**Background**

Public hospital and research laboratories fill and dilute microplates by hand. The work is slow, and results vary between operators. They will buy, by tender, an automated liquid handling workstation: a benchtop pipetting robot in a clear case with a rising hood. It must run a protocol unattended. About 250 units a year are expected.

**Goals**

- Twelve positions for ANSI/SLAS microplates, with every well of a 96- or 384-well plate within reach.
- Single-channel pipetting from 1 to 1000 µL, and eight channels at 9 mm pitch from 20 to 300 µL, with tips fitted and dropped automatically.
- Carry labware of up to 1.2 kg between positions.
- One position that heats labware at up to 95 °C and shakes a 120 g plate at 2000 rpm in a 3 mm orbit.
- Cross between the two plate positions farthest apart in 2 s, not counting lifting.
- Position within 0.3 mm.
- Measure liquid level without contact at every position.

**Constraints**

- Fits a bench space 1200 mm wide and 750 mm deep, under a shelf 1200 mm above the bench, with the hood open or shut.
- Mass up to 110 kg.
- Rated 200 W at 230 V, and usable on any supply from 100 to 240 V.
- Electrical safety to IEC 61010-1. Opening the hood stops all motion within 0.5 s.
- The hood moves with one hand, under 50 N, and stays where it is left.
- If power fails, carried labware is not dropped and nothing sinks on to the deck.
- Liquid spilled at the shaking position must not reach drives or wiring.
- Pipetting tools withstand steam at 121 °C for 20 minutes.

**Design reasoning**

**What twelve plates ask of the axes**

Plates of 127.76 × 85.48 mm stand at a pitch of 137 mm across and 117 mm in depth; only the fifth column stands 196 mm from the fourth, and the shaking position at its rear 105 mm behind the next plate. The middle row alone has five plates, and its first four stand 50 mm farther right than their columns, so that the level sensor sees them whole. From the first column of a 384-well plate at the far left to the last at the far right is 660.5 mm. The sensor stands 46 mm right of the tool, which must go that much farther left: 706.5 mm. I give X 729.5 mm of travel and Y 320 mm.

The farthest plates are 557 mm apart in X. At 400 mm/s and 5 m/s² that takes 557/400 + 0.08 = 1.5 s. I estimate the moving mass at 10.7 kg with a full gripper, so X needs 54 N plus friction.

**An arm from behind, not a bridge**

A bridge on two rails is stiffer. Its front beam, level with the rear one, would cross the loading opening between 390 and 480 mm above the bench. I use one beam behind the rear wall, with a cantilever arm over the deck.

The price is a roll moment on the X rail. About 5.7 kg hangs 413 mm in front of it, and the arm adds its own 5 kg: roughly 33 N·m in all. Two size 15 ball blocks carry it. The Y beam is a hollow extrusion, 32 × 110 mm. At 56 N it bends about 0.01 mm; its twist, since the tool hangs to one side, and the give of blocks and joints count for more.

**One head and four parked tools**

Carrying every tool side by side would save the changes. But spaced as they park, the four span 160 mm: the head grows by that much, and so does the travel that brings each tool to every well. The case is 1074 mm wide over its caps and would grow to more than 1300 mm, even with the free room beside the head used up. So one head fetches a fine pipette, a large one, an eight-channel one or the gripper. The tools have no motors, which also lets the pipettes go into steam.

A bronze bayonet ring draws the tool's cone home on 5° ramps. Drawing with 100 N takes about 0.37 N·m. The gear motor's 0.35 N·m, doubled by 24 and 48 teeth, leaves about 0.5 N·m after losses. A sprung blade turns the docked tool's screw; if it lands across the slot, it drops in within half a turn.

**Belts across, a screw down**

An X screw of 10 mm lead would turn at 2400 rpm. With a 10 mm root over 870 mm, in simple end bearings, it whirls near 1600 rpm, and a thicker one adds inertia. A 15 mm belt on 16 teeth moves 80 mm a turn, and the NEMA 23 motor gives 100 N rated. Y has a 9 mm belt and 38 N rated, against 5.7 × 5 = 29 N.

A full step in X is 80/200 = 0.4 mm, coarser than the 0.3 mm allowed, so the drives microstep.

Z is a lead screw of 4 mm lead, rated at 100 N against some 36 N of weight. A belt would let the head fall without a brake. The screw's friction and the motor's detent torque should hold it.

**Air, tips and grip**

All pipettes share a 24 mm stroke. Pistons of 8, 4.5 and 2 mm displace 1206, 382 and 75 µL, enough for 1000, 300 and 50 µL with blow-out. Wetted metal is stainless steel and the seals are EPDM.

Eight tips may need about 40 N to strip. The ejector gives 50 N, of which I expect about 30 N after springs and friction. The stripping shell is therefore stepped by 2 mm: it frees the outer four tips first, then the inner four.

The gripper is closed by its spring and opened by the tool drive, so a power cut leaves it shut. The spring's 88 N acts 19 mm from the pivots and the pads 89 mm: 88 × 19/89 = 18.8 N a finger. At a friction of 0.7 the pads hold 2 × 18.8 × 0.7 = 26 N, against 11.8 N of weight.

**Shaking without losing the plate**

One driven crank and three idler cranks, each of 1.5 mm throw, carry the table and keep it from turning. Crossed slides would add moving mass and need covers against spills. A half disc on the driven crank balances the table.

At 2000 rpm that throw gives 66 m/s². A 120 g plate then pulls 7.9 N. The corner jaw pushes at 50°, so it needs 7.9/cos 50° = 12.3 N, and up to 1.6 N for its own 24 g. Its spring gives 20 N. A small linear drive under the deck opens the jaw while the table is parked.

A 40 W foil warms the 109 g aluminium plate by 70 K in about 170 s, losses aside. Insulating washers separate it from the table. A drip tray lies under the slot round the table. Its inner rim ends 1 mm below the table and is meant to keep cranks and motor dry, and a pipe drains it through the floor of the case.

**A hood that stays up**

The bowed acrylic hood rises in curved acetal tracks, so it needs no room for a swinging door. It weighs about 4 kg, or 39 N; two friction-braked balancers pull 20 N each.

**Made 250 times a year**

Nothing here justifies casting tools. Frames and deck are laser-cut aluminium plate, then milled or drilled. Covers and the base are folded sheet. Beams are sawn extrusions, with each rail's seat, ridge and holes machined in one set-up. The pipettes' round parts are turned, mostly from free-machining stainless steel. The waste tub is the exception: it is moulded in polypropylene, because it must be deep, seamless and easy to clean.

Rails, motors, belts, bearings, balancers, supply, computer and level sensor are bought.

**Wiring that moves**

One eight-way ribbon links the boards in series and rolls in loops behind the wall, inside the arm and behind the column. Each motor is driven from a board near it. The heater's lead is clamped on table and base, with a free loop between.

A two-channel hood switch brakes the axes and opens two series relays 0.2 s later. A welded partition keeps a hand in the tub's opening away from the mains.

**Building and servicing it**

Base, side plates and X beam come first, then side frames, wall, X drive and electronics tray. Arm, column and head are built on the bench and set on dowels. The right deck goes in with its mixer complete. Hood, top and rear panels close the case. For service the rear panels unscrew, and the balancers come out behind snapped caps.

**Check against the brief**

- Volume: not shown; no process looks out of scale at 250 a year, but machining and assembly hours have to be worked out.
- Unattended protocol: to be tested over whole runs.
- Twelve positions, every well: met; the outermost 384-well columns are at least 18 mm inside the X travel, and the outermost rows 6 mm inside that of Y.
- Pipetting ranges: displacement met; accuracy at 1 µL to be tested.
- Automatic tips: to be tested; the eight-tip stripping force is the tight one.
- 1.2 kg: met by estimate; the weight and 6 N from accelerating in X make 13.2 N, which on 2 × 19 N of pressure needs a friction of 0.35. Carried labware reaches under the column's foot, so the head must stay 95 mm below its top, which costs lifting height.
- 95 °C and 2000 rpm: clamping force met, 20 N against 13.9 N; heating and running to be tested.
- 2 s crossing: met, 1.5 s.
- 0.3 mm: to be tested. There are no encoders; a stall is reported, but a small loss of steps may pass unseen, so each run must return to the home sensors now and then. The give of arm, blocks and belts has to be added up before release. The fourth plate of the middle row stands across the joint of the two deck plates, with pins on both, so its place must be taught after they are screwed down.
- Level sensing: met in reach; the reading itself is to be tested on clear liquids. With the middle row in line with the others, the sensor would miss the first five columns of a 96-well plate at the far left, and fall 45.25 mm short of the first column of a 384-well plate. The shift of 50 mm leaves 4.75 mm to spare, and spares a longer beam, rail and case.
- Space: met; 1074 of 1200 mm wide, 648 of 750 mm deep over the moving handle, which leaves 102 mm for the plugs behind, and 1068 of 1200 mm high with the hood up.
- Mass: met by estimate. I budgeted 85 kg; the pieces add up to about 94 kg, against 110 kg allowed. To be weighed.
- Power: to be tested. Loads reach 7.6 A × 24 V = 182 W, so 200 W at the inlet needs 91 % efficiency with everything on, and such supplies usually give 88 to 90 %. The computer therefore pauses the heater's 1.7 A while the motors draw their full current, which leaves 5.9 A × 24 V = 142 W, or 142/0.88 = 161 W at the inlet, and costs some heating time. The supply takes 100 to 240 V.
- IEC 61010-1: to be tested. There is no emergency stop button; the risk assessment must settle whether the hood switch and the mains switch, which is at the rear, are enough, or a button has to be added. The hot plate can be touched with the hood open and needs a warning mark, which isn't in the model yet.
- Stop within 0.5 s: the axes brake in 0.08 s at 5 m/s²; the mixer's run-down is to be tested.
- Hood: to be tested; about 35 N expected, and the balancers' friction brakes should hold it where it is left.
- Power failure: the fingers' grip is met; the tool lock and the head's height are held by friction and detent torque alone, to be tested. Friction aside, the head turns its screw with 36 N × 4 mm/2π = 0.023 N·m; if that isn't held, Z needs a brake.
- Spills: to be tested with water, above all where the jaw opener's pin passes through the tray in a bush without a seal; if it leaks, it needs a wiper.
- Steam: to be tested, above all the bonded joints and the tools' memory chips.

design.py (build123d, millimetres) builds the pieces and their assembly, and ends with product, the parts list, where each made piece names the folder of its shop programs. Its other words: bodies: what moves as one, the first standing still; joins: how the copies of a body hold; joints: a tree, each at 0 in the pose drawn; stops: copies that meet at the end of a range; loops: pins that close a linkage; couples: gears, screws, belts and cables; followers: pushed along until they touch; springs: their two ends; cables: drawn only; order: each copy with the way it comes from, and how far; show: about six seconds of the product at work; bends: pressed aside as the other moves; yearly: how many are made in a year; spec: the ratings, loads, sizes and flows of such a product; drives: what moves each axis; tools: tool points with their payload; tolerances: datums, sizes and fits that matter, by piece. Part 1 of 7:

FILE: design.py
"""Benchtop pipetting robot: an X-Y-Z carrier with a tool changer over twelve plate positions, in a clear case with a rising hood."""
import math
from functools import cache
from typing import NamedTuple

from build123d import *


# ---------------------------------------------------------------- stock
GA18, GA16, GA14, GA13, GA11 = 1.21, 1.52, 1.9, 2.28, 3.04  # sheet gauges
T3_16, T1_4, T5_16, T1_2, T3_4 = 4.76, 6.35, 7.94, 12.7, 19.05  # plate, in sixteenths of an inch
PANE, HOOD_T, BOARD_T = 4, 5, 1.6
PITCH = {2: 0.4, 2.5: 0.45, 3: 0.5, 4: 0.7, 5: 0.8, 6: 1.0, 8: 1.25, 10: 1.5}  # ISO metric coarse
CLEAR = {2: 2.4, 2.5: 2.9, 3: 3.4, 4: 4.5, 5: 5.5, 6: 6.6}
CAP_HEAD = {2: 3.8, 2.5: 4.5, 3: 5.5, 4: 7, 5: 8.5, 6: 10}  # ISO 4762
COUNTERBORE = {2: 4.4, 2.5: 5, 3: 6.2, 4: 8, 5: 9.5, 6: 11}
KEY = {2: 1.5, 2.5: 2, 3: 2.5, 4: 3, 5: 4, 6: 5}
CAP, BUTTON, SUNK, GRUB = "ISO4762", "ISO7380", "ISO10642", "ISO4026"
PX, NX, PY, NY, UP, DOWN = (1, 0, 0), (-1, 0, 0), (0, 1, 0), (0, -1, 0), (0, 0, 1), (0, 0, -1)

# ---------------------------------------------------------------- case: x from the middle, y from the deck's front edge, z from the bench
INNER = 516  # inner faces of the side frames
BAY = INNER - T3_4  # inner faces of the side plates
TOP, SILL, FASCIA, BACK, PAN_Z = 662, 34, 7, 572, 41
DECK_Z, DECK_DEPTH, DECK_SEAM, SEAM_GAP = 128, 470, 177, 0.6
UNDER = DECK_Z - T5_16
CEILING = TOP - PANE
UPRIGHT_Y, TAB_Y, TAB_Z, DECK_SIDE_SCREWS = 472, 425, 636, (30, 405)
RIBS, RIB_W, RIB_FLANGE, RIB_WEB = (-170, DECK_SEAM), 30, 8, 4
WALL_TOP, WALL_SEAM, WALL_SCREW_Z = 478, 140, 452
FOOT_X, FOOT_Y, FOOT_D, FOOT_STUD = INNER - T3_4 / 2, (55, 530), 58, 20
BOW_R, BOW_Y, BOW_Z = 4200, -29, 450  # the front's bow: radius, and its foremost point
POST_W, REBATE = 50, 16
WINDOW_TOP, WINDOW_REAR, WINDOW_LOW = 611, 486, ((97, 105, 122))
FRAME_END, SKIRT_TOP, CASE_REAR = 474, 123, 580
ARCH = ((108, SILL), (285, 52), (465, SILL))  # the handhold under each side
REEL, REEL_D, REEL_T, REEL_CAP_D = (528, 644), 50, 14, 56  # the hood's balancers, under the round caps
REEL_ROOM, REEL_LIP, REEL_LIP_T = REEL_D + 1, REEL_D + 0.3, 3.5  # a balancer comes out through the lip, behind which its cap snaps
REEL_TAB_W = 8  # the cap's four snap tabs
CORD_X, CORD_Y, CORD_Z, CORD_PULLEY_R, GROOVE = 4, 9, 626, 8, 8
CORD_PULLEY = (CORD_Y + CORD_PULLEY_R, CORD_Z - CORD_PULLEY_R)
CROSSBAR_W, CROSSBAR_H, GUSSET_END, GUSSET_Z = 20, 14, 52, 636
CROSSBAR_TOP = CEILING - 0.6  # foam tape under the top pane lets it grow
REAR_BAR_Y, REAR_BAR_Z = (465, 465 + CROSSBAR_W), (CEILING - CROSSBAR_H, CEILING)  # under the joint of top pane and rear panel
PARTITION_Y = 200  # under the deck, between the tub's opening and the mains
SWITCH_Y, SWITCH_WIRE_Z, BUSH_D = 28, 102, 6
SWITCH_WAY, SWITCH_WAY_TOP, SWITCH_LEAD_X = (9, 13), 147, 10  # width and depth of the groove in which the hood switch's lead turns into its bush, clear of every edge
REAR_SPLIT, SHELF_Z, SHELF_Y = 420, 482, 542
INLET, PAN_EARTHS, PANEL_EARTH, LUG_T = (-330, 80), ((-270, 552), (-440, 552)), (-440, 150), 0.8

# ---------------------------------------------------------------- hood, drawn shut and placed raised
HOOD_SWING, HOOD_HALF, HOOD_LOW, HOOD_ARCH, HOOD_TOP = 5.6, INNER + 5.5, 45, 112, 642  # it runs round the bow's centre, and rises 410
HOOD_LIP_H, HOOD_LIP_REACH, HOOD_LIP_HALF, HOOD_EAR = 18, 13, INNER - 1.5, 4  # over the bow's top, bent back to 3 in front of the crossbar: no finger passes
HOOD_INSET, TRACK, TRACK_SLOT, TRACK_SCREW, TAB_RUN = 5.3, (3, 21), (5, 10.6), 16, 42.5  # behind the bow
TRACK_TOP, TRACK_DEEP, TRACK_SINK, TRACK_GROWTH, HOOD_BRACKET_X, HOOD_BRACKET_Z = 644, 6.5, 3.3, 1.6, -5, 163
HOOD_R = BOW_R - HOOD_INSET
HOOD_BRACKET_LEG = {"right": 42, "left": 32}  # the right one carries the magnet, and the arm passes behind the left one
TAB_YS, CORD_TAB_Y, CORD_TAB_Z, HOOD_STOP_Y, WASHER_T = (12.5, 28.5), 24.5, 26, 16.7, 0.5  # on the bracket
HANDLE_HALF, HANDLE_RISE, HANDLE_D, HANDLE_Z, HANDLE_OFF, HANDLE_POSTS = 287, 22, 16, 124, 36, (-235, -78, 78, 235)
HANDLE_R = (HANDLE_HALF**2 + HANDLE_RISE**2) / (2 * HANDLE_RISE)

# ---------------------------------------------------------------- deck
PLATE_L, PLATE_W, WELL_PITCH = 127.76, 85.48, 9  # ANSI/SLAS 1-2004 and 4-2004
COLUMN_X, ROW_Y, B_SHIFT = (-309, -172, -35, 102, 298), {"C": 124, "B": 241, "A": 358}, 50
# Gripper and pipettes serve every well of every position; B0 to B3 are shifted to the right, so that the level sensor, right of the tool, sees every well too.
POSITIONS = {f"{row}{k}": (COLUMN_X[k] + (B_SHIFT if row == "B" and k < 4 else 0), ROW_Y[row]) for row, ks in (("A", (2, 3)), ("B", range(5)), ("C", (1, 2, 3, 4))) for k in ks}
PIN_D, PIN_H, CLIP_D, CLIP_H, PLATE_R = 6, 12, 12, 15, 3.2
PIN_SIDE, PIN_END = (54, PLATE_W / 2 + PIN_D / 2 + 0.1), (PLATE_L / 2 + PIN_D / 2 + 0.1, 33)  # from a plate's middle
PIN_SPOTS = [spot for x, y in POSITIONS.values() for s in (-1, 1) for spot in ((x - PIN_END[0], y + s * PIN_END[1]), (x + s * PIN_SIDE[0], y + PIN_SIDE[1]))] + [(198, 395)]
CLIP_OFF, CLIP_TAPER, CLIP_COLLAR = 2.6, 6, (8, 0.5)  # the thrust pin's stud from the plate's corner, in x and in y; the height of its head's taper; the collar under the head
CLIP_SPOTS = [(x + PLATE_L / 2 + CLIP_OFF, y - PLATE_W / 2 - CLIP_OFF) for x, y in POSITIONS.values()]
MODULE, MODULE_STOP, MODULE_PIN_H, MODULE_TURN, MODULE_CLAMP = (298, 346), (-56, 49), 20, 50, 52  # position A4, the heated mixer, and its slanted clamp housing from the plate's corner
MODULE_PINS = [spot for s in (-1, 1) for spot in ((-PIN_END[0], s * PIN_END[1]), (s * PIN_SIDE[0], -PIN_SIDE[1]))]
JAW_X, JAW_Z, JAW_LEAD_IN, JAW_TRAVEL = (-55, -35), (2, 17), 3, 4  # along the housing; a seated plate keeps the jaw back by 1.6
CLAMP_SLIDE_T, CLAMP_SLIDE_H, CLAMP_TAIL, CLAMP_SEAT = (-24, -18), 13, 4, 14
CLAMP_BORE_D, CLAMP_BORE_X, CLAMP_BORE_Z = 8.5, -8, 6.6  # the spring's bore in the slide: diameter, floor and axis
WEDGE, WEDGE_W, WEDGE_LOW, WEDGE_BACK, WEDGE_SLOT = 30, 8, -10, -8, (-19, -3)  # it hangs from the slide through a slot in the table
OPENER_X, OPENER_TIP, OPENER_D, OPENER_POINT_D, JAW_OPEN = -14, -11, 8, 4, 3.6  # the pin under the wedge, drawn in; run out, it leaves a plate 2 of room
PARK_X, PARK_PITCH, PARK_Y, POST_SPAN, POST_D, PARK_PIN = -261, 43, (362, 400), 100, 9, 5
PARK_PIN_D, PARK_PLAY = (5, 3), 0.3  # front and rear: a tool parks one way round only
PARKING = [(PARK_X + k * PARK_PITCH, PARK_Y[k % 2]) for k in range(4)]
POST_SPOTS = [(x, y + s * POST_SPAN / 2) for x, y in PARKING for s in (-1, 1)]
GRIPPER_PARK, TOOL_Z = (-335, 400), 250  # top of a parked tool's plate
TUB, TUB_L, TUB_W, TUB_R, TUB_TOP, TUB_WALL, TUB_DRAFT, TUB_RIM = (-359, 104), 204, 132, 26, 208, 2, 1.5, 6
TUB_H = TUB_TOP - PAN_Z - GA14
RING_WIRE = 5
RACK_H, RACK_SLOTS, RACK_T = 102, 7, GA18
BOX_H, TRAY_H = 68, 38


class Rail(NamedTuple):
    """A ball profile rail and its block, by the makers' common sizes."""
    w: float
    h: float
    waist: float
    pitch: float
    screw: float
    head: float
    sink: float
    top: float
    gap: float
    block_w: float
    block_l: float
    along: float
    across: float
    deep: float


RAIL_15 = Rail(15, 15, 11, 60, 4, 7.5, 5.3, 28, 4.3, 34, 61.4, 26, 26, 5)
MINI_15 = Rail(15, 10, 12.6, 40, 3, 6, 4.5, 16, 4, 32, 42.1, 20, 25, 4)
MINI_15_LONG = MINI_15._replace(block_l=58.8, along=25)


class Stepper(NamedTuple):
    """A NEMA stepper motor: frame, length, bolt square, hole, its depth, pilot, shaft."""
    side: float
    length: float
    square: float
    hole: float
    deep: float
    pilot: float
    shaft: float
    shaft_l: float


NEMA_23 = Stepper(56.4, 76, 47.14, 5.1, 5, 38.1, 8, 21)
NEMA_17 = Stepper(42.3, 40, 31, 3, 4.5, 22, 5, 24)
NEMA_17_SCREW = Stepper(42.3, 48, 31, 3.2, 48, 22, 8, 0)
NEMA_14 = Stepper(35, 34, 26, 3, 4, 22, 5, 22)
NEMA_11 = Stepper(28, 32, 23, 2.5, 3.5, 22, 4, 0)
EJECTOR_NOSE = (9, 12)  # guides the captive shaft, in front of the pilot


class Belt(NamedTuple):
    """An HTD belt and its pulleys of 16 teeth."""
    pitch: float
    width: float
    back: float
    land: float
    tooth: float
    face: float
    flange: float
    flange_t: float
    hub: float
    hub_l: float
    bore: float
    grub: float
    slit: float
    seat: float

    @property
    def r(self):
        return PULLEY_TEETH * self.pitch / (2 * math.pi)

    @property
    def middle(self):
        return self.hub_l + self.flange_t + self.face / 2

    @property
    def slit_middle(self):
        """From the pitch line toward the teeth."""
        return (self.land - self.back) / 2

    @property
    def idler_l(self):
        return self.face + 2 * self.flange_t + 2.6


PULLEY_TEETH = 16
HTD_5M = Belt(5, 15, 1.17, 0.57, 1.95, 17, 28, 1.5, 17, 8, 8, 4, 1.8, 3.6)
HTD_3M = Belt(3, 9, 0.8, 0.38, 1.15, 10.3, 18, 1.2, 12, 7, 5, 3, 1.2, 2.2)
BUFFER_D, BUFFER_H, BUFFER_STUD = 10, 10, 5
RIDGE_W, RIDGE_H = 3, 1  # each rail lies on a milled seat, against a ridge
DOWEL_D, SMALL_DOWEL_D, DOWEL_SLIP = 5, 2, 1  # of two dowels one stands in a slot
SENSOR_TAB, SENSOR_BASE = 8, 3  # the fork sensors' screw, from their beam
STANDOFF, STANDOFF_STUD, STANDOFF_THREAD, FLAG_REACH = 6, 6, 6, 48
RIBBON_RISE, X_RIBBON_Y, X_CLIPS, Y_RIBBON_X, Y_CLIP = 2.2, 558, (100, 215), 71, 290  # the rolling loops' clips
Y_FEED_X, Y_FEED_CLIPS, HEAD_RIBBON_Y, HEAD_RIBBON_CLIP_Z = 90, (300, 380, 460), 140, -8
RIBBON_CLIP_W, RIBBON_CLIP_FOOT, RIBBON_CLIP_SCREW, RIBBON_CLIP_EDGE = 7, 1.5, 11, 5  # each clip is screwed down by a foot beside its ribbon, so far from the sheet's edge
CLINCH_L, CLINCH_HOLE, CLINCH_STUD_D = 8, 4.2, 3  # self-clinching M3 standoffs, nuts and studs
AXIS_BOARD, MIXER_BOARD, HEAD_BOARD, MAIN_BOARD, BOARD_EDGE = (100, 38), (100, 64), (100, 64), (120, 76), 4

# ---------------------------------------------------------------- mixer at A4: from the middle of its table's top
TABLE, TABLE_R, TABLE_RISE, TABLE_ARM_W, TABLE_ARM_END, TABLE_GAP = (143, 104), 6, 1, 27, 16, 3  # its arm carries the clamp; the gap to the deck is the mean one
HOT_PLATE, HOT_GAP, HEATER, HEATER_LEAD = (106, 80), 2, (66, 60, 1.2), (-30, -5)  # 40 W warm it to 95 C in three minutes
THROW, CRANK_PIN, IDLER_R = 1.5, (18, 15), 45  # an orbit of 3; the crank's pin stands under the centre of the moving mass
CRANK_PINS = [CRANK_PIN, *[(CRANK_PIN[0] + IDLER_R * math.cos(a), CRANK_PIN[1] + IDLER_R * math.sin(a)) for a in map(math.radians, (30, 150, 270))]]
CRANK_AXES = [(x - THROW, y) for x, y in CRANK_PINS]
BEARING_625, JOURNAL_D, SHOULDER_D, SHOULDER_H, BEARING_RELIEF, CRANK_LEAD_IN = (16, 5), 4.97, 7.5, 0.5, 13, 0.3  # the mixer's bearings are bonded at both rings
DRIP_H, MIXER_BASE_X, MIXER_BASE_W, MIXER_POSTS = 15, (-38, 67), 136, [(x, y) for x in (-25, 35) for y in (-62, 62)]
MIXER_BASE_TOP = -TABLE_RISE - T5_16 - DRIP_H
MIXER_BASE_LOW = MIXER_BASE_TOP - T1_2
DRIP_GAP, DRIP_WALL, DRIP_FLOOR, DRIP_LUG_R, DRIP_RIM, DRIP_DRY = 5, 3, 4, 4.5, 1.5, ((-42, 64), (-40, 48), 8)  # the tray under the table's slot, and its dry middle, in which the cranks turn
DRIP_LIP, DRIP_GROOVE, DRIP_GROOVE_ENDS = 1, (2, 1.2), (-48, -40)  # under the table's rear and right edge, which lie near the tray's rim
DRAIN, DRAIN_D, DRAIN_BORE, DRAIN_L, GROMMET_D = (-60, 0), 8, 6, 75, 12  # it ends under the pan
OPENER_BUSH, OPENER_BOSS, OPENER_SPACER = (10, 12), (41, 15), 25
OPENER_FACE, OPENER_BOSS_TOP = MIXER_BASE_TOP - OPENER_SPACER, MIXER_BASE_TOP + OPENER_BUSH[1]
LEAD_GLAND_STUD, LEAD_NOTCH, LEAD_LOOP_R, LEAD_LOOP_LOW, LEAD_LOOP_Y = 5, 12, 20, -80, -60  # the heater's lead hangs in a loop under the base
P_CLIP, P_CLIP_D, P_CLIP_W, P_CLIP_T, P_CLIP_SCREW = (-20, -22), 3, 10, 1.2, 9.5
WEIGHT_R, WEIGHT_Z, CRANK_HUB_D, CRANK_LOW, IDLER_CRANK_D = 32, (-16, -9.5), 14, -22.5, 11  # a half disc of 82 g balances table and labware, about 720 g
MIXER_SENSOR, MIXER_SENSOR_L = (CRANK_AXES[0][0], CRANK_AXES[0][1] + 28, WEIGHT_Z[0] - 0.8), 30  # it sees the half disc's edge, and the table parks there

# ---------------------------------------------------------------- X axis, behind the wall
X_LEFT, X_TRAVEL = 13.5, 716  # to the left and to the right of the home sensor
BEAM_Y, BEAM_Z = (UPRIGHT_Y, 514), (390, 480)
BEAM_PORTS = [(y, z) for y in (480, 507) for z in (398, 467)]
X_RAIL_Y, X_RAIL_X, X_RAIL_L, X_BLOCK_PITCH = 497, -72, 870, 63
X_BLOCKS = [-487 + RAIL_15.block_l / 2 + k * X_BLOCK_PITCH for k in (0, 1)]
X_LUG, X_STOP = X_BLOCKS[0] - RAIL_15.block_l / 2 - X_LEFT - BUFFER_H, X_BLOCKS[1] + RAIL_15.block_l / 2 + X_TRAVEL + BUFFER_H  # the faces that the buffers stand on
X_STOP_TOP, X_WAY_Z = BEAM_Z[1] + RAIL_15.top - 2.5, BEAM_Z[1] - 1  # the carriage passes over stop and lug, and the rail over the left side plate
X_BUFFER_Y, X_BUFFER_Z = (X_RAIL_Y - 8, X_RAIL_Y + 8), 501  # a crash at full speed squeezes a pair by 5.5; the rail runs on for 6.5, and the arm has 7.5 to the left frame
X_BELT_Y, X_MOTOR_X, X_IDLER_X, X_MOTOR_Z = 543, 445, -465, 436
X_PULLEY_Z = X_MOTOR_Z + GA11 + 1
X_BELT_Z = X_PULLEY_Z + HTD_5M.middle
X_CLAMP, X_CLAMP_L, X_CLAMP_LOW, X_SENSOR_X = -365, 46, 450, -417
X_SLIT = X_BELT_Z + HTD_5M.width / 2 + 0.5 - X_CLAMP_LOW
X_TEETH = [(k * HTD_5M.pitch, HTD_5M.land + 0.55, 0) for k in range(-4, 5)]
TRAY_X, TRAY_TOP = (-400, 330), 412
TRAY_Y = BEAM_Y[1] + GA16
SUPPLY, COMPUTER, MAIN_AT, MIXER_BOARD_AT, X_BOARD_AT = (-270, 240), (-20, 240), (200, 220), (200, 302), (200, 365)

# ---------------------------------------------------------------- arm: x from its left face, z from its underside
ARM_X, ARM_Z = -495, BEAM_Z[1] + RAIL_15.top
ARM_W, ROOF_W, ARM_FRONT, ARM_REAR = 100, 120, 20, 566
CARRIAGE_Y, CARRIAGE_L = 476, 228
Y_TRAVEL = 320
Y_BEAM_X, Y_BEAM_Z, Y_BEAM_FRONT, Y_BEAM_FLOOR, Y_BEAM_FACE = (2, 34), (T1_2, T1_2 + 110), 26, 6, 6
Y_RAIL_Z, Y_RAIL_Y, Y_RAIL_L, Y_RIDGE_L, Y_BLOCKS = 45, 268, 424, 360, (86.5, 129.5)
Y_BUFFERS = (Y_BLOCKS[0] - MINI_15.block_l / 2 - BUFFER_H, Y_BLOCKS[1] + MINI_15.block_l / 2 + Y_TRAVEL + BUFFER_H)  # a crash at full speed squeezes one by 4; the rail runs on for 9
Y_STOP_H, Y_STOP_T, Y_STOP_Z, Y_BUFFER_AT = 15, 12, (25, 57), (9.5, 31.5)
Y_BEAM_DOWELS = [(9, y, T1_2) for y in (482, 560)]  # they square the beam to the X rail; the front one stands in a slot
X_BLOCK_DOWELS = [(x - ARM_X, X_RAIL_Y + (RAIL_15.block_w + DOWEL_D) / 2, 0) for x in X_BLOCKS]  # the blocks' datum sides lie against them
Y_PLATE_X = Y_BEAM_X[1] + MINI_15.top
Y_BELT_Z, Y_IDLER_Y, Y_MOTOR_Y, Y_MOTOR_X = 87, 44, 506, 59
Y_BELT_X = Y_BEAM_X[1] + HTD_3M.idler_l / 2
Y_CLAMP, Y_CLAMP_L, Y_CLAMP_LOW, Y_SENSOR_Y = 108.5, 57, 68, 62.5
Y_CLAMP_X, Y_SQUEEZE, Y_CAP_T = Y_BELT_X - HTD_3M.width / 2, 0.1, 5
Y_ANVIL_Z, Y_CAP_Z = Y_BELT_Z - HTD_3M.r - HTD_3M.back + Y_SQUEEZE, Y_BELT_Z - HTD_3M.r + HTD_3M.land
Y_TEETH, Y_TOOTH = [Y_IDLER_Y + k * HTD_3M.pitch for k in range(12, 32)], (2.1, 1.3)  # the cap's grooves: places, width and depth
Y_BOARD_AT, Y_LEAD_HOLES = (172, 501), [(Y_BEAM_X[1], y, 108) for y in (72, 545)]

# ---------------------------------------------------------------- column, in the arm's frame
COLUMN_XS, COLUMN_YS, COLUMN_ZS = (Y_PLATE_X + T1_4, 96), (85, 131), (-197, 57)
COLUMN_SLOT = (112.5, 120.5)
Z_SCREW, Z_LEAD, BEARING_625_SEAT, WAVE_WASHER = (77.5, 108), 4, 16.02, (15.6, 12.8, 0.2, 0.9)  # the motor locates the screw; its lower bearing floats on the washer, which has 0.7 to give
Z_PORTS = [(Z_SCREW[0] + a * NEMA_17.square / 2, Z_SCREW[1] + b * NEMA_17.square / 2) for a in (-1, 1) for b in (-1, 1)]
Z_RAIL_L = COLUMN_ZS[1] - COLUMN_ZS[0] - 2  # 1 of room at each end
Z_TRAVEL, Z_SPARE = COLUMN_ZS[1] - COLUMN_ZS[0] - MINI_15_LONG.block_l, 4  # the spare lies under the height at which a parked tool docks
Z_RAIL_Y, Z_BLOCK_Z = 97, COLUMN_ZS[1] - MINI_15_LONG.block_l / 2
Z_MOTOR_Z = COLUMN_ZS[1] + T3_16
Z_NUT_Z, Z_NUT_ARM = (24, 40), (113.5, 119.5)
SLIDE_X, SLIDE_YS = COLUMN_XS[1] + MINI_15.top, (70, 126.5)
# Labware in the gripper reaches under the column's foot, and the tallest clears it from 90 down. With labware the head stays under the lower sensor, 95 down,
# and after a stop the controller, which keeps the gripper's state, takes its Z reference there.
Z_SENSOR_Z, Z_FLAG_X = (40, -52), 103
Z_TRAY_X, Z_TRAY_END, Z_TRAY_Z, Z_LEDGE_Y, Z_LEDGE = 60.5, 244, (21, 62), 147, 94
Z_BOARD_AT = (188, 41.5)

# ---------------------------------------------------------------- head: on the tool axis, z from the socket's mouth
DOCK_GAP = 1  # between the socket's mouth and a seated tool's plate
HEAD_IN_ARM = Vector(147, 84, TOOL_Z + DOCK_GAP - Z_SPARE + Z_TRAVEL - ARM_Z)
SOCKET_D, SOCKET_H, SOCKET_FLAT, SOCKET_PILOT, RING_D, RING_LOW = 47, 71, 22, 35, 32, 25
RAMP, RAMP_R, RAMP_Z, CLAW_TOP = 5, 12.75, 32, 32.8  # the claws' slope, reach and heights
LOCKED, LOCK_SWING = 60, 90  # the turn at which the claws have drawn a tool home, and that of the stop: 0.45 of rise is spare
KEY_PIN_D, KEY_PIN_Y, KEY_PIN_Z, KEY_SLOT = 4, -19.5, (-5, 7), (6, 4.05, [(0, -20)], 90)  # clocks the tool; it stands in the socket's mouth, close to the cone
HEAD_DOWELS, SOCKET_DOWEL = (30, 6.5), (0, -20.5, SOCKET_H)
BASE_TOP = SOCKET_H + T1_4
COVER_X, COVER_Y, COVER_Z, COVER_LEFT_END = (-46, 98), (-58, 56), (70, 158), -16
HEAD_CAP, HEAD_CAP_D, HEAD_CAP_H = (46, 8), 84, 30
GEAR_M, RING_TEETH, PINION_TEETH, GEAR_Z = 1, 48, 24, (83, 89)
LOCK_Y = -GEAR_M * (RING_TEETH + PINION_TEETH) / 2
HEAD_DOWEL_SPOTS = [(SLIDE_X + 3.3 - HEAD_IN_ARM.X, y, BASE_TOP) for y in HEAD_DOWELS]
DECK_POST, EJECTOR_POST = 15, 45
MOTOR_DECK = BASE_TOP + DECK_POST
FLANGE_Z = MOTOR_DECK + T3_16
TOOL_MOTOR_Z = FLANGE_Z + 7
STEM_D, STEM_BORE, STEM_LOW, PIN_LEAD_Y, PIN_LEAD_WAY = 25.6, 9, 50, 8.2, (3.3, 7.5, 26)  # the way: diameter, y and depth
BLADE_Z, BLADE_HEAD, BLADE_T, BLADE_TRAVEL, BLADE_PIN_Z, LEAD_IN = (42, 68), 50, 3, 3.5, 60, 0.5
HUB_Z, HUB_STEP, HUB_D = (BLADE_HEAD + BLADE_TRAVEL, 100), 78, 8.2
PIN_SENSOR, PIN_SENSOR_GAP, PIN_SENSOR_SEAT = (5.5, 2.6, 5), (3, 4), 54  # a light barrier: a parked tool's pin ends in its beam, 3 short of the slot's floor
RING_SENSOR, SENSOR_L = (-20, 0, 91.7), 22
RING_PIN_D, RING_PIN_R, RING_PIN_Z, RING_STOP_WAY = 2.5, 19, 83.3, 3.4  # the pins stand 1.5 diameters inside the teeth's roots
RING_PINS, RING_STOP_PIN = (180, 180 - LOCK_SWING), -LOCK_SWING / 2  # angles; the sensor sees the first when the lock is open, and the second if it has run to its stop without gripping a tool
DECK_POSTS = [(-20, 25), (-20, -42), (29, 26), (26, -42)]
EJECTOR_X, EJECTOR_D, EJECTOR_TRAVEL, HOOK_Z, ROD_TOP = 28.5, 5, 10, 6, 128
EJECTOR_Z = FLANGE_Z + EJECTOR_POST
PLUNGER_SHOULDER = EJECTOR_Z + GA13 - ROD_TOP  # from the linear stepper's face
TUBE_X, TUBE_D, TUBE_Z, SADDLE_Z = 46, 21, (9, 120), (13, 23)
HEAD_BRACKET_X, HEAD_BOARD_Z, READER_LEAD = 62, 119, (-12, 38)
READER_FACE, LEAF_T, LEAF_W, LEAF_ROOT, LEAF_CREST = -9.9, 0.3, 1.6, 12, (-8.2, 1.5)  # a docked tool's chip board bends each leaf back by 0.6, with 0.6 N

# ---------------------------------------------------------------- tools: z from the top of the mounting plate, which lies along y
TOOL_PLATE_L, TOOL_PLATE_W, TOOL_PLATE_T, TOOL_PLATE_EDGE = 112, 14.5, 5, 0.6
PILOT_D, PILOT_H = 15, 1.5  # centres the spigot over the cylinder
CONE_D, CONE_H, SHANK_D, SHANK_H, NECK_D, LUG_Z, SPIGOT_H, SPIGOT_BORE = 33, 15, 25, 25, 18, RAMP_Z + DOCK_GAP, 37, 10
LUG_LOW, LUG_ROOT_R = LUG_Z - 0.8, NECK_D / 2 + 0.3  # the lugs as turned, and where their sloping faces begin
NUT_D, NUT_Z, WING_H, WING_R, WING_W, INDICATOR_Y = 7.8, (-10, 30), 4, 7.6, 3.8, 6
STROKE, NUT_SPARE, SPINDLE_PITCH, FINE = 24, 2, PITCH[5], 0.75  # the nut's zero, where a tool is parked, lies so far under its upper stop
INDICATOR_L, INDICATOR_SEAT = 24, 3
RETAINER_T, DRIVER_Z, DRIVER_SLOT = 1.3, (38.6, 46), (3.2, 3.5)
DRIVER_PIN_D, DRIVER_PIN_Z, SPINDLE_JOURNAL = 1, 40.3, 2.98  # the spindle hangs on a cross pin through the driver, and is bonded in its bearing
BEARING_SEAT, BEARING_W = 8.02, 4  # for a 693 bearing, bonded; the gripper's 85 N push it against the retainer's shoulder
LUG_X, LUG_W, LUG_TOP, SLEEVE_TRAVEL = 20, 8, 5, 8
LID_Z = -TOOL_PLATE_T - GA16
BORE_1000, BORE_300, PLUNGER_D, TIP_Z = 8, 4.5, 2, -95  # 1206, 382 and 75 microlitres a stroke with the blow-out
BARREL_LOW, SPRING_SEAT, PLUNGER_L, PLUNGER_SEAT, SMALL_SHAFT_D, GLAND = -50, -32, 40, 8, 5.4, (3.6, 1.3)
NOSE_D, NOSE_LOW = 8, -60  # inside the sleeve, the barrel's nose takes 15 of the tip shaft
PLUNGER_BUSH_L, PLUNGER_WAY = 2, 2.4  # the bush centres the plunger in its O-ring
SMALL_SEAL, SMALL_GROOVE = (2.5, 1.2), (2.6, 1.6)  # squeezed by 0.25
SPANNER_L, TIP_CONE_L, TIP_NECK, SCREW_SLOT = 4, 7, 11, 0.8  # flats, hexagons and slots by which the turned pieces are screwed in
CHANNELS = [(k - 3.5) * WELL_PITCH for k in range(8)]
PILLAR_Y, PILLAR_FACE, BLOCK, BLOCK_Z, SHELL_L, SHELL_W, SHELL_LOW = 38.5, 35, (84, 12.2), (-76, -40), 88.6, 24, -85
GUIDE_PINS, GUIDE_PIN_D, GUIDE_PIN_L = [(s * 3.1, s * 2 * WELL_PITCH) for s in (-1, 1)], 2, 30  # they guide the shell's springs, and their ends stop its lid
SHELL_FLOOR = 5
SHELL_STEP, SHELL_STEP_W = 2, 8.4  # the shell strips the outer four tips first, and the inner four so much later
CROSSBAR_Z, BAR_STUD_D, BAR_STUD_NECK = (-16, -11), 3, 2.4
CHIP_BOARD, CHIP_AT, CHIP_HOLES = (25, 10), (35.5, 0), (26, 45)
LEAF_YS = (CHIP_AT[0] - 2.5, CHIP_AT[0] + 2.5)
PIVOT, LEVER_R, LEVER_W, GRIP_BODY_W = (47.5, -22), 5, 20, 40
WEB_LOW = PIVOT[1] + LEVER_R
ARM_FACE = PIVOT[0] + LEVER_R
ANCHOR_Z, FINGER_TOP, FINGER_LOW, FINGER_W, GRIP_SPAN = -41, -29, -116, 10, 86
ANCHOR_D, ANCHOR_HEAD, ANCHOR_TONGUE, ANCHOR_TONGUE_T, ANCHOR_EYE, ANCHOR_EYE_D = 4, 6, (33.6, 40.5), 1.6, 36.5, 2.2  # the hook's curved wire needs an eye of 1.7
GRIP_Z = FINGER_LOW + FINGER_W / 2
GRIP_STROKE, GRIP_WIRE = 4, 1.6
GRIP_SPRING_L = 2 * (ANCHOR_EYE + GRIP_WIRE) - ANCHOR_EYE_D
NOSE, NOSE_BACK, NOSE_PLAY, PAD_D, PAD_L = 1.5, 2.5, 0.3, 9, 7  # the levers' noses, and the rubber pads


class Spring(NamedTuple):
    wire: float
    outer: float
    coils: float
    free: float
    fitted: float


SLEEVE_SPRING = Spring(1, 15.8, 5, 35, LID_Z - SPRING_SEAT)
SHELL_SPRING = Spring(0.4, 3.2, 34, 40, LID_Z - BLOCK_Z[1])
GRIP_SPRING = Spring(GRIP_WIRE, 9.6, 28, 56, GRIP_SPRING_L)  # 88 N on a plate, which is 19 N at each finger
BLADE_SPRING = Spring(0.4, 4.6, 12, 24, TOOL_MOTOR_Z - NEMA_14.shaft_l - BLADE_Z[1])  # 2.5 N
CLAMP_SPRING = Spring(1, 8, 11, 29, CLAMP_SEAT - CLAMP_BORE_X)  # 20 N on a plate, of which 120 g at 2000 rpm need 14


# ---------------------------------------------------------------- frames
def bow(z, inside=0):
    """y of the bowed front at the height z, or of a like curve behind it."""
    return BOW_Y + BOW_R - math.sqrt((BOW_R - inside) ** 2 - (z - BOW_Z) ** 2)


def on_hood(x, z, inside):
    """A frame that touches the shut hood's curve at the height z."""
    return Pos(x, bow(z, inside), z) * Rot(math.degrees(math.asin((BOW_Z - z) / (BOW_R - inside))), 0, 0)


def facing(spot, way, x_dir=None):
    """A frame at spot whose z points along way."""
    return Location(Plane(spot, x_dir=x_dir or (PY if abs(Vector(way).X) > 0.9 else PX), z_dir=way))


def point(frame, *spot):
    return tuple(round(v, 3) for v in (frame * Pos(*spot)).position)


def grid(xs, ys, zs):
    return [(x, y, z) for x in xs for y in ys for z in zs]


def both(size, about=0):
    return (about - size / 2, about + size / 2)


def on_circle(r, angle):
    return (r * math.cos(math.radians(angle)), r * math.sin(math.radians(angle)))


def ridge_span(rail, middle, side):
    """Across a rail: the ridge on this side of it."""
    return sorted((middle + side * rail.w / 2, middle + side * (rail.w / 2 + RIDGE_W)))


def rail_holes(rail, length, about):
    count = int((length - 12) // rail.pitch) + 1
    return [about + (k - (count - 1) / 2) * rail.pitch for k in range(count)]


def board_holes(size, frame):
    return [point(frame, x, y, 0) for x in both(size[0] - 2 * BOARD_EDGE) for y in both(size[1] - 2 * BOARD_EDGE)]


HERE, RIGHT, LEFT, BOW_CENTRE = Pos(), Pos(INNER, 0, 0), Pos(-INNER, 0, 0), Pos(0, BOW_Y + BOW_R, BOW_Z)
RAISED = BOW_CENTRE * Rot(-HOOD_SWING, 0, 0) * BOW_CENTRE.inverse()
ARM = Pos(ARM_X, 0, ARM_Z)
HEAD = ARM * Pos(HEAD_IN_ARM)
TOOLS = [Pos(x, y, TOOL_Z) for x, y in (*PARKING[:3], GRIPPER_PARK)]
SMALL, LARGE, EIGHT, GRIPPER = TOOLS
SINGLES = [SMALL, LARGE]
LEVERS = [GRIPPER, GRIPPER * Rot(0, 0, 180)]
HOOD_SAG = 0.06  # of the pane behind a flat bracket
HOOD_BRACKET, LEFT_HOOD_BRACKET = (on_hood(hand * HOOD_BRACKET_X, HOOD_BRACKET_Z, HOOD_INSET + HOOD_T + HOOD_SAG) for hand in (1, -1))
HOOD_BUFFER = (GROOVE, *point(RAISED * HOOD_BRACKET, 0, HOOD_STOP_Y, CORD_TAB_Z + GA14 + BUFFER_D / 2)[1:])
HANDLE = on_hood(0, HANDLE_Z, HOOD_INSET)
HANDLE_SPOTS = [(x, math.sqrt(HANDLE_R**2 - x**2) - HANDLE_R) for x in HANDLE_POSTS]
X_MOTOR, X_IDLER = Pos(X_MOTOR_X, X_BELT_Y, X_MOTOR_Z), Pos(X_IDLER_X, X_BELT_Y, X_MOTOR_Z)
X_CLAMP_AT = Pos(X_CLAMP, X_BELT_Y - HTD_5M.r, X_CLAMP_LOW)
X_SENSOR = facing((X_SENSOR_X, BEAM_Y[1], X_CLAMP_LOW - GA16 / 2), PY, NX)
Y_MOTOR = facing((Y_MOTOR_X, Y_MOTOR_Y, Y_BELT_Z), NX, DOWN)
Y_SENSOR = facing((Y_BEAM_X[1], Y_SENSOR_Y, Y_CLAMP_LOW - GA16 / 2), PX, NY)
Z_SENSORS = [facing((COLUMN_XS[1], SLIDE_YS[1] + GA16 / 2, z), PX, UP) for z in Z_SENSOR_Z]
Z_MOTOR = facing((*Z_SCREW, Z_MOTOR_Z), DOWN)
X_PULLEY = Pos(X_MOTOR_X, X_BELT_Y, X_PULLEY_Z)
Y_PULLEY = ARM * Y_MOTOR * Pos(0, 0, Y_MOTOR_X - Y_BELT_X - HTD_3M.middle)
MIXER = Pos(*MODULE, DECK_Z + TABLE_RISE)
DRAIN_IN_PAN = point(Pos(*MODULE, PAN_Z), *DRAIN, 0)
MIXER_MOTOR = Pos(*CRANK_AXES[0], MIXER_BASE_LOW) * Rot(0, 0, 90)
CLAMP_ON_TABLE = Pos(PLATE_L / 2, PLATE_W / 2) * Rot(0, 0, MODULE_TURN) * Pos(MODULE_CLAMP, 0, 0)
CLAMP_HOUSING = MIXER * CLAMP_ON_TABLE
OPENER_AXIS = CLAMP_ON_TABLE * Pos(OPENER_X, 0, 0)
OPENER_DRIVE = MIXER * OPENER_AXIS * Pos(0, 0, OPENER_FACE) * Rot(0, 0, 135)
Y_STOPS = [Pos(Y_BEAM_X[1], y + s * Y_STOP_T / 2, 0) for y, s in zip(Y_BUFFERS, (-1, 1))]
# the faces that the boards' standoffs stand on
MAIN_SEAT, MIXER_BOARD_SEAT, X_BOARD_SEAT = (facing((x, TRAY_Y, z), PY, way) for (x, z), way in ((MAIN_AT, NX), (MIXER_BOARD_AT, NX), (X_BOARD_AT, PX)))
Y_BOARD_SEAT = facing((*Y_BOARD_AT, T1_2), UP, NX)
Z_BOARD_SEAT = facing((Z_TRAY_X + GA16, *Z_BOARD_AT), PX, NY)
HEAD_BOARD_SEAT = facing((HEAD_BRACKET_X + GA16, 0, HEAD_BOARD_Z), PX)
MAIN_FRAME, X_FRAME, Z_FRAME, HEAD_FRAME, MIXER_FRAME = (seat * Pos(0, 0, CLINCH_L - GA16) for seat in (MAIN_SEAT, X_BOARD_SEAT, ARM * Z_BOARD_SEAT, HEAD * HEAD_BOARD_SEAT, MIXER_BOARD_SEAT))
Y_FRAME = ARM * Y_BOARD_SEAT * Pos(0, 0, STANDOFF)
BOARDS = [(MAIN_BOARD, MAIN_FRAME), (AXIS_BOARD, X_FRAME), (AXIS_BOARD, Z_FRAME), (HEAD_BOARD, HEAD_FRAME), (MIXER_BOARD, MIXER_FRAME), (AXIS_BOARD, Y_FRAME)]
BOARD_CORNERS = [frame * Pos(spot) for size, frame in BOARDS for spot in board_holes(size, HERE)]
EARTH_STUDS = [*[Pos(x, y, PAN_Z + GA14) * Rot(0, 0, turn) for (x, y), turn in zip(PAN_EARTHS, (0, 90))], facing((PANEL_EARTH[0], BACK, PANEL_EARTH[1]), NY, UP)]  # on the inner faces
CHIP_SEAT = facing((-TOOL_PLATE_W / 2, *CHIP_AT), NX, NY)
# the ribbons' clips, each on the piece that carries it and with x toward its screw
HEAD_CLIP = (-27, COVER_Y[1] - GA16 - 5, SOCKET_H + T1_4 / 2)
SHELF_CLIP, CARRIAGE_CLIP, BASE_CLIP = facing((X_CLIPS[0], X_RIBBON_Y, SHELF_Z + GA16), UP, NY), facing((X_CLIPS[1], X_RIBBON_Y, 0), DOWN, NY), facing(HEAD_CLIP, PY)
TRAY_CLIPS = [Pos(Y_RIBBON_X, Z_LEDGE_Y, Z_LEDGE), facing((Z_TRAY_X + GA16, HEAD_RIBBON_Y, HEAD_RIBBON_CLIP_Z), PX)]
ROOF_CLIPS = [facing((Y_RIBBON_X, Y_CLIP, Y_BEAM_Z[1]), DOWN, NX), *[facing((Y_FEED_X, y, Y_BEAM_Z[1]), DOWN) for y in Y_FEED_CLIPS]]
SCREWED_CLIPS, STUDDED_CLIPS = [SHELF_CLIP, *[ARM * at for at in (*TRAY_CLIPS, CARRIAGE_CLIP)], HEAD * BASE_CLIP], [ARM * at for at in ROOF_CLIPS]


# ---------------------------------------------------------------- screws
class Screws(NamedTuple):
    """A set of like screws: spots are the heads' seats, way the shanks' direction, grip what they pass before their thread bites."""
    kind: str
    d: float
    length: float
    grip: float
    way: tuple
    spots: list
    frames: list = [HERE]

    def places(self):
        """The left side's screws mirror the right side's."""
        hands = [-1 if round(frame.position.X) == -INNER else 1 for frame in self.frames]
        return [frame * facing((hand * x, y, z), (-hand * self.way[0], -self.way[1], -self.way[2])) for frame, hand in zip(self.frames, hands) for x, y, z in self.spots]

    def nuts(self):
        return [at * facing((0, 0, -self.grip), DOWN) for at in self.places()]

    def washers(self):
        return [at * Pos(0, 0, -WASHER_T) for at in self.places()]

    def seen_from(self, frame):
        """The same screws in the coordinates of a piece that stands at frame."""
        back = frame.inverse()
        return self._replace(spots=[point(back, *spot) for spot in self.spots], way=tuple(Plane(back * facing((0, 0, 0), self.way)).z_dir))


SIDES, LIFTED_SIDES = [RIGHT, LEFT], [RAISED * RIGHT, RAISED * LEFT]
PAN_FACE, HOOD_GRIP = -T3_4 - GA14, WASHER_T + HOOD_T + HOOD_SAG
SCREWS = {
    "Pan screw": Screws(CAP, 5, 12, GA14, PX, grid([PAN_FACE], (110, 330, 500), [96]), SIDES),
    "Rib screw": Screws(BUTTON, 4, 10, GA14, UP, [(x + s * 8, y, PAN_Z) for x in RIBS for s, y in ((1, 40), (-1, 290), (1, 540))]),
    "Beam screw": Screws(CAP, 6, 25, T3_4 - 7, NX, [(-7, y, z) for y, z in BEAM_PORTS], SIDES),
    "Frame screw": Screws(CAP, 5, 30, -PAN_FACE, PX, grid([PAN_FACE], [24], (60, 90)), SIDES),
    "Skirt screw": Screws(CAP, 5, 30, -PAN_FACE, PX, grid([PAN_FACE], (75, 290, 550), [76]), SIDES),
    "Top rail screw": Screws(CAP, 5, 20, 11, PX, grid([-11], (434, 456), [646]), SIDES),
    "Rear column screw": Screws(CAP, 5, 20, 11, PX, [(-11, y, z) for y, z in ((500, 190), (555, 190), (530, 460), (555, 460), (494, 646))], SIDES),
    "Balancer screw": Screws(CAP, 4, 20, REEL_T - 5, NX, [(REEL_T - 5, *REEL)], SIDES),
    "Cord pulley screw": Screws(BUTTON, 3, 10, 5.5, PX, [(GROOVE - 5.5, *CORD_PULLEY)], SIDES),
    "Gusset screw": Screws(CAP, 4, 20, 13, PX, [(-13, 42, 642)], SIDES),
    "Crossbar screw": Screws(CAP, 4, 40, GUSSET_END - CROSSBAR_W, NY, [(-T3_4 / 2, GUSSET_END, 652)], SIDES),
    "Rear crossbar screw": Screws(CAP, 4, 16, 9, DOWN, [(hand * FOOT_X, REAR_BAR_Y[1] - 7, REAR_BAR_Z[0] + 9) for hand in (1, -1)]),
    "Track screw": Screws(CAP, 3, 10, GROOVE - TRACK_SINK, PX, [(TRACK_SINK, bow(z, TRACK_SCREW), z) for z in range(66, TRACK_TOP, 188)], SIDES),
    "Hood screw": Screws(BUTTON, 4, 14, HOOD_GRIP + GA14, tuple(Plane(HOOD_BRACKET).y_dir), [point(HOOD_BRACKET, -12, -HOOD_GRIP, z) for z in both(30)], LIFTED_SIDES),
    "Handle screw": Screws(BUTTON, 4, 40, WASHER_T + HOOD_T + HANDLE_OFF - HANDLE_D / 2 + 1.5, NY, [(x, HOOD_T + WASHER_T, z) for x, z in HANDLE_SPOTS], [RAISED * HANDLE]),
    "Top pane screw": Screws(BUTTON, 4, 10, WASHER_T + PANE, DOWN, [(-T3_4 / 2, 445, TOP + WASHER_T)], SIDES),
    "Upper panel screw": Screws(BUTTON, 4, 10, GA18, NY, grid([-T3_4 / 2], [BACK + GA18], (440, 646)), SIDES),
    "Lower panel screw": Screws(BUTTON, 4, 10, GA18, NY, grid([-T3_4 / 2], [BACK + GA18], (145, 370)), SIDES),
    "Shelf screw": Screws(BUTTON, 3, 5, GA18, NY, grid((-280, 0, 280), [BACK + GA18], [SHELF_Z + 12])),
    "Wall screw": Screws(BUTTON, 3, 8, GA14, PY, grid((-490, -205, WALL_SEAM - 10, WALL_SEAM + 10, 490), [UPRIGHT_Y - GA14], [WALL_SCREW_Z])),
    "Wall foot screw": Screws(BUTTON, 4, 8, GA14, DOWN, [(x + 8, 484, UNDER + GA14) for x in RIBS]),
    "Deck screw": Screws(SUNK, 4, 16, T5_16, DOWN, grid((RIBS[0] + 9, DECK_SEAM - 9, DECK_SEAM + 9), (30, 455), [DECK_Z]) + grid(both(2 * FOOT_X), DECK_SIDE_SCREWS, [DECK_Z])),
    "Holder screw": Screws(CAP, 4, 16, 10, DOWN, [(x, 0, 10) for x in both(90)], [Pos(*GRIPPER_PARK, DECK_Z)]),
    "Module screw": Screws(SUNK, 3, 12, T3_16 + HOT_GAP, DOWN, grid(both(76), both(70), [T3_16 + HOT_GAP]), [MIXER]),
    "Module stop screw": Screws(CAP, 3, 20, 14, DOWN, [(*MODULE_STOP, 14)], [MIXER]),
    "Mixer base screw": Screws(CAP, 3, 30, T1_2 - 2.5 + DRIP_H, UP, [(x, y, MIXER_BASE_LOW + 2.5) for x, y in MIXER_POSTS], [MIXER]),
    "Mixer motor screw": Screws(CAP, 3, 10, 6, DOWN, grid(both(NEMA_17.square, CRANK_AXES[0][0]), both(NEMA_17.square, CRANK_AXES[0][1]), [MIXER_BASE_LOW + 6]), [MIXER]),
    "Crank set screw": Screws(GRUB, 3, 5, 0, PX, [(0.5 - NEMA_17.shaft / 2 - 5, 0, (CRANK_LOW + WEIGHT_Z[0]) / 2)], [MIXER * Pos(CRANK_AXES[0])]),
    "Housing screw": Screws(SUNK, 3, 25, 18, DOWN, [(10, y, 18) for y in both(20)], [CLAMP_HOUSING]),

    "Clamp jaw screw": Screws(SUNK, 3, 30, JAW_X[1] - JAW_X[0], PX, [(JAW_X[0], 0, 8)], [CLAMP_HOUSING]),
    "Opener screw": Screws(CAP, 2.5, 40, OPENER_BOSS_TOP - OPENER_FACE, DOWN, [point(OPENER_AXIS, x, 0, OPENER_BOSS_TOP) for x in both(NEMA_11.square * math.sqrt(2))], [MIXER]),
    "Lead clip screw": Screws(BUTTON, 4, 10, 2 * P_CLIP_T, UP, [(P_CLIP[0] + P_CLIP_SCREW, P_CLIP[1], MIXER_BASE_LOW - 2 * P_CLIP_T)], [MIXER]),
    "X rail screw": Screws(CAP, 4, 16, RAIL_15.h - RAIL_15.sink, DOWN, grid(rail_holes(RAIL_15, X_RAIL_L, X_RAIL_X), [X_RAIL_Y], [BEAM_Z[1] + RAIL_15.h - RAIL_15.sink])),
    "X stop screw": Screws(CAP, 4, 12, T3_16, DOWN, grid((X_STOP + 18, X_STOP + 30), [X_RAIL_Y], [BEAM_Z[1] + T3_16])),
    "X bracket screw": Screws(CAP, 5, 10, GA11, NY, grid(both(40), [BEAM_Y[1] + GA11 - X_BELT_Y], [39]), [X_MOTOR, X_IDLER]),
    "X motor screw": Screws(CAP, 4, 14, NEMA_23.deep + GA11, UP, grid(both(NEMA_23.square), both(NEMA_23.square), [-NEMA_23.deep]), [X_MOTOR]),
    "X pulley screw": Screws(GRUB, 4, 5, 0, NY, [(0, NEMA_23.shaft / 2 + 4.5, HTD_5M.hub_l - 3)], [X_PULLEY]),
    "X idler screw": Screws(CAP, 5, 40, X_BELT_Z + HTD_5M.idler_l / 2 - X_MOTOR_Z, DOWN, [(0, 0, X_BELT_Z + HTD_5M.idler_l / 2 - X_MOTOR_Z)], [X_IDLER]),
    "X clamp screw": Screws(CAP, 4, 16, 8, DOWN, [(X_CLAMP - ARM_X + x, 529, 8) for x in both(32)], [ARM]),
    "Flag screw": Screws(BUTTON, 3, 6, GA16, UP, [(x, 0, 0) for x in both(16)], [X_CLAMP_AT * Pos(-7, -5.5, -GA16), ARM * Pos(Y_BELT_X + 2, Y_CLAMP, Y_CLAMP_LOW - GA16) * Rot(0, 0, 90)]),
    "Sensor screw": Screws(CAP, 3, 8, SENSOR_BASE, DOWN, [(SENSOR_TAB, 0, SENSOR_BASE)], [X_SENSOR, ARM * Y_SENSOR, *[ARM * at for at in Z_SENSORS]]),
    "Tray screw": Screws(CAP, 4, 8, GA16, NY, grid((-370, -40, 300), [TRAY_Y], [405])),
    "Tray foot screw": Screws(BUTTON, 4, 8, GA16, DOWN, [(x - 8, 535, UNDER + GA16) for x in RIBS]),
    "Supply screw": Screws(BUTTON, 4, 5, GA16, PY, grid(both(150, SUPPLY[0]), [BEAM_Y[1]], both(50, SUPPLY[1]))),
    "Computer screw": Screws(BUTTON, 4, 6, GA16, PY, grid(both(100, COMPUTER[0]), [BEAM_Y[1]], both(100, COMPUTER[1]))),  # VESA 100
    "Earth screw": Screws(BUTTON, 4, 10, GA14 + LUG_T, UP, [(x, y, PAN_Z) for x, y in PAN_EARTHS]),
    "Panel earth screw": Screws(BUTTON, 4, 8, GA18 + LUG_T, NY, [(PANEL_EARTH[0], BACK + GA18, PANEL_EARTH[1])]),
    "X block screw": Screws(CAP, 4, 12, 8, DOWN, grid([x for block in X_BLOCKS for x in both(26, block - ARM_X)], both(26, X_RAIL_Y), [8]), [ARM]),
    "Y beam screw": Screws(CAP, 6, 16, Y_BEAM_FLOOR, DOWN, grid([16], (497, 530, 555), [T1_2 + Y_BEAM_FLOOR]), [ARM]),
    "Y rail screw": Screws(CAP, 3, 10, 5.5, NX, grid([Y_BEAM_X[1] + 5.5], rail_holes(MINI_15, Y_RAIL_L, Y_RAIL_Y), [Y_RAIL_Z]), [ARM]),
    "Y stop screw": Screws(CAP, 4, 20, Y_STOP_H, NX, grid([Y_STOP_H], [0], (41, 52)), [ARM * at for at in Y_STOPS]),
    "Y idler screw": Screws(CAP, 4, 20, HTD_3M.idler_l, NX, [(Y_BEAM_X[1] + HTD_3M.idler_l, Y_IDLER_Y, Y_BELT_Z)], [ARM]),
    "Y motor screw": Screws(BUTTON, 3, 6, GA11, PX, grid([Y_MOTOR_X - GA11], both(31, Y_MOTOR_Y), both(31, Y_BELT_Z)), [ARM]),
    "Y pulley screw": Screws(GRUB, 3, 4, 0, NY, [(0, NEMA_17.shaft / 2 + 3.5, HTD_3M.hub_l - 3)], [Y_PULLEY]),
    "Y bracket screw": Screws(CAP, 4, 12, GA11, DOWN, grid([78], (538, 555), [T1_2 + GA11]), [ARM]),
    "Y block screw": Screws(CAP, 3, 6, 3, NX, grid([Y_PLATE_X + 3], [y for block in Y_BLOCKS for y in both(20, block)], both(25, Y_RAIL_Z)), [ARM]),
    "Y clamp screw": Screws(CAP, 3, 8, 3, NX, grid([Y_PLATE_X + 3], both(34, Y_CLAMP), [73]), [ARM]),
    "Y cap screw": Screws(CAP, 3, 10, Y_CAP_T, DOWN, grid([Y_PLATE_X + T1_4 / 2], both(Y_CLAMP_L - 7, Y_CLAMP), [Y_CAP_Z + Y_CAP_T]), [ARM]),
    "Column screw": Screws(SUNK, 4, 12, T1_4, PX, grid([Y_PLATE_X], both(16, 108), (6, 24)), [ARM]),
    "Roof screw": Screws(BUTTON, 3, 5, GA16, DOWN, grid([16], (60, 260, 460), [Y_BEAM_Z[1] + GA16]), [ARM]),
    "Root cover screw": Screws(BUTTON, 3, 8, GA16, DOWN, grid([112], (546, 558), [T1_2 + GA16]), [ARM]),
    "Y board cover screw": Screws(BUTTON, 3, 8, GA18, DOWN, grid((165, 212), [536], [T1_2 + GA18]), [ARM]),
    "Z motor screw": Screws(CAP, 3, 60, NEMA_17_SCREW.length + T3_16, DOWN, [(x, y, Z_MOTOR_Z + NEMA_17_SCREW.length) for x, y in Z_PORTS], [ARM]),
    "Column cap screw": Screws(SUNK, 3, 16, T5_16, UP, [(x, y, COLUMN_ZS[0] - T5_16) for x, y in Z_PORTS], [ARM]),
    "Z rail screw": Screws(CAP, 3, 10, 5.5, NX, grid([COLUMN_XS[1] + 5.5], [Z_RAIL_Y], rail_holes(MINI_15, Z_RAIL_L, sum(COLUMN_ZS) / 2)), [ARM]),
    "Z nut screw": Screws(CAP, 3, 20, Z_NUT_Z[1] - Z_NUT_Z[0], UP, grid([Z_SCREW[0]], both(16, Z_SCREW[1]), [Z_NUT_Z[0]]), [ARM]),
    "Z block screw": Screws(CAP, 3, 10, 6.6, NX, grid([SLIDE_X + 6.6], both(25, Z_RAIL_Y), both(25, Z_BLOCK_Z)), [ARM]),
    "Nut arm screw": Screws(CAP, 3, 12, 6.6, NX, grid([SLIDE_X + 6.6], [sum(Z_NUT_ARM) / 2], (28, 36)), [ARM]),
    "Z flag screw": Screws(BUTTON, 3, 6, GA16, NY, grid([SLIDE_X + 3.3], [SLIDE_YS[1] + GA16], (20, 32)), [ARM]),
    "Z tray screw": Screws(BUTTON, 3, 5, GA16, NY, grid([83], [COLUMN_YS[1] + GA16], (29, 54)), [ARM]),
    "Z board cover screw": Screws(BUTTON, 3, 5, GA18, NY, grid([82], [Z_TRAY_END + GA18], (29, 54)), [ARM]),
    "Head screw": Screws(CAP, 3, 12, T1_4, UP, grid([SLIDE_X + 3.3 - HEAD_IN_ARM.X], (-8, 13, 35), [SOCKET_H]), [HEAD]),
    "Socket screw": Screws(CAP, 3, 12, T1_4, DOWN, grid(both(29), both(29), [BASE_TOP]), [HEAD]),
    "Lock motor screw": Screws(CAP, 2.5, 8, T3_16, UP, grid(both(15), [LOCK_Y], [MOTOR_DECK]), [HEAD]),
    "Pinion set screw": Screws(GRUB, 3, 4, 0, PY, [(0, LOCK_Y - 5.5, 80.6)], [HEAD]),
    "Motor deck screw": Screws(CAP, 3, 10, T3_16, DOWN, [(x, y, FLANGE_Z) for x, y in DECK_POSTS[:2]], [HEAD]),
    "Blade set screw": Screws(GRUB, 3, 3, 0, PY, [(0, -5, 89)], [HEAD]),
    "Tool motor screw": Screws(SUNK, 3, 10, 7, UP, grid(both(NEMA_14.square), both(NEMA_14.square), [FLANGE_Z]), [HEAD]),
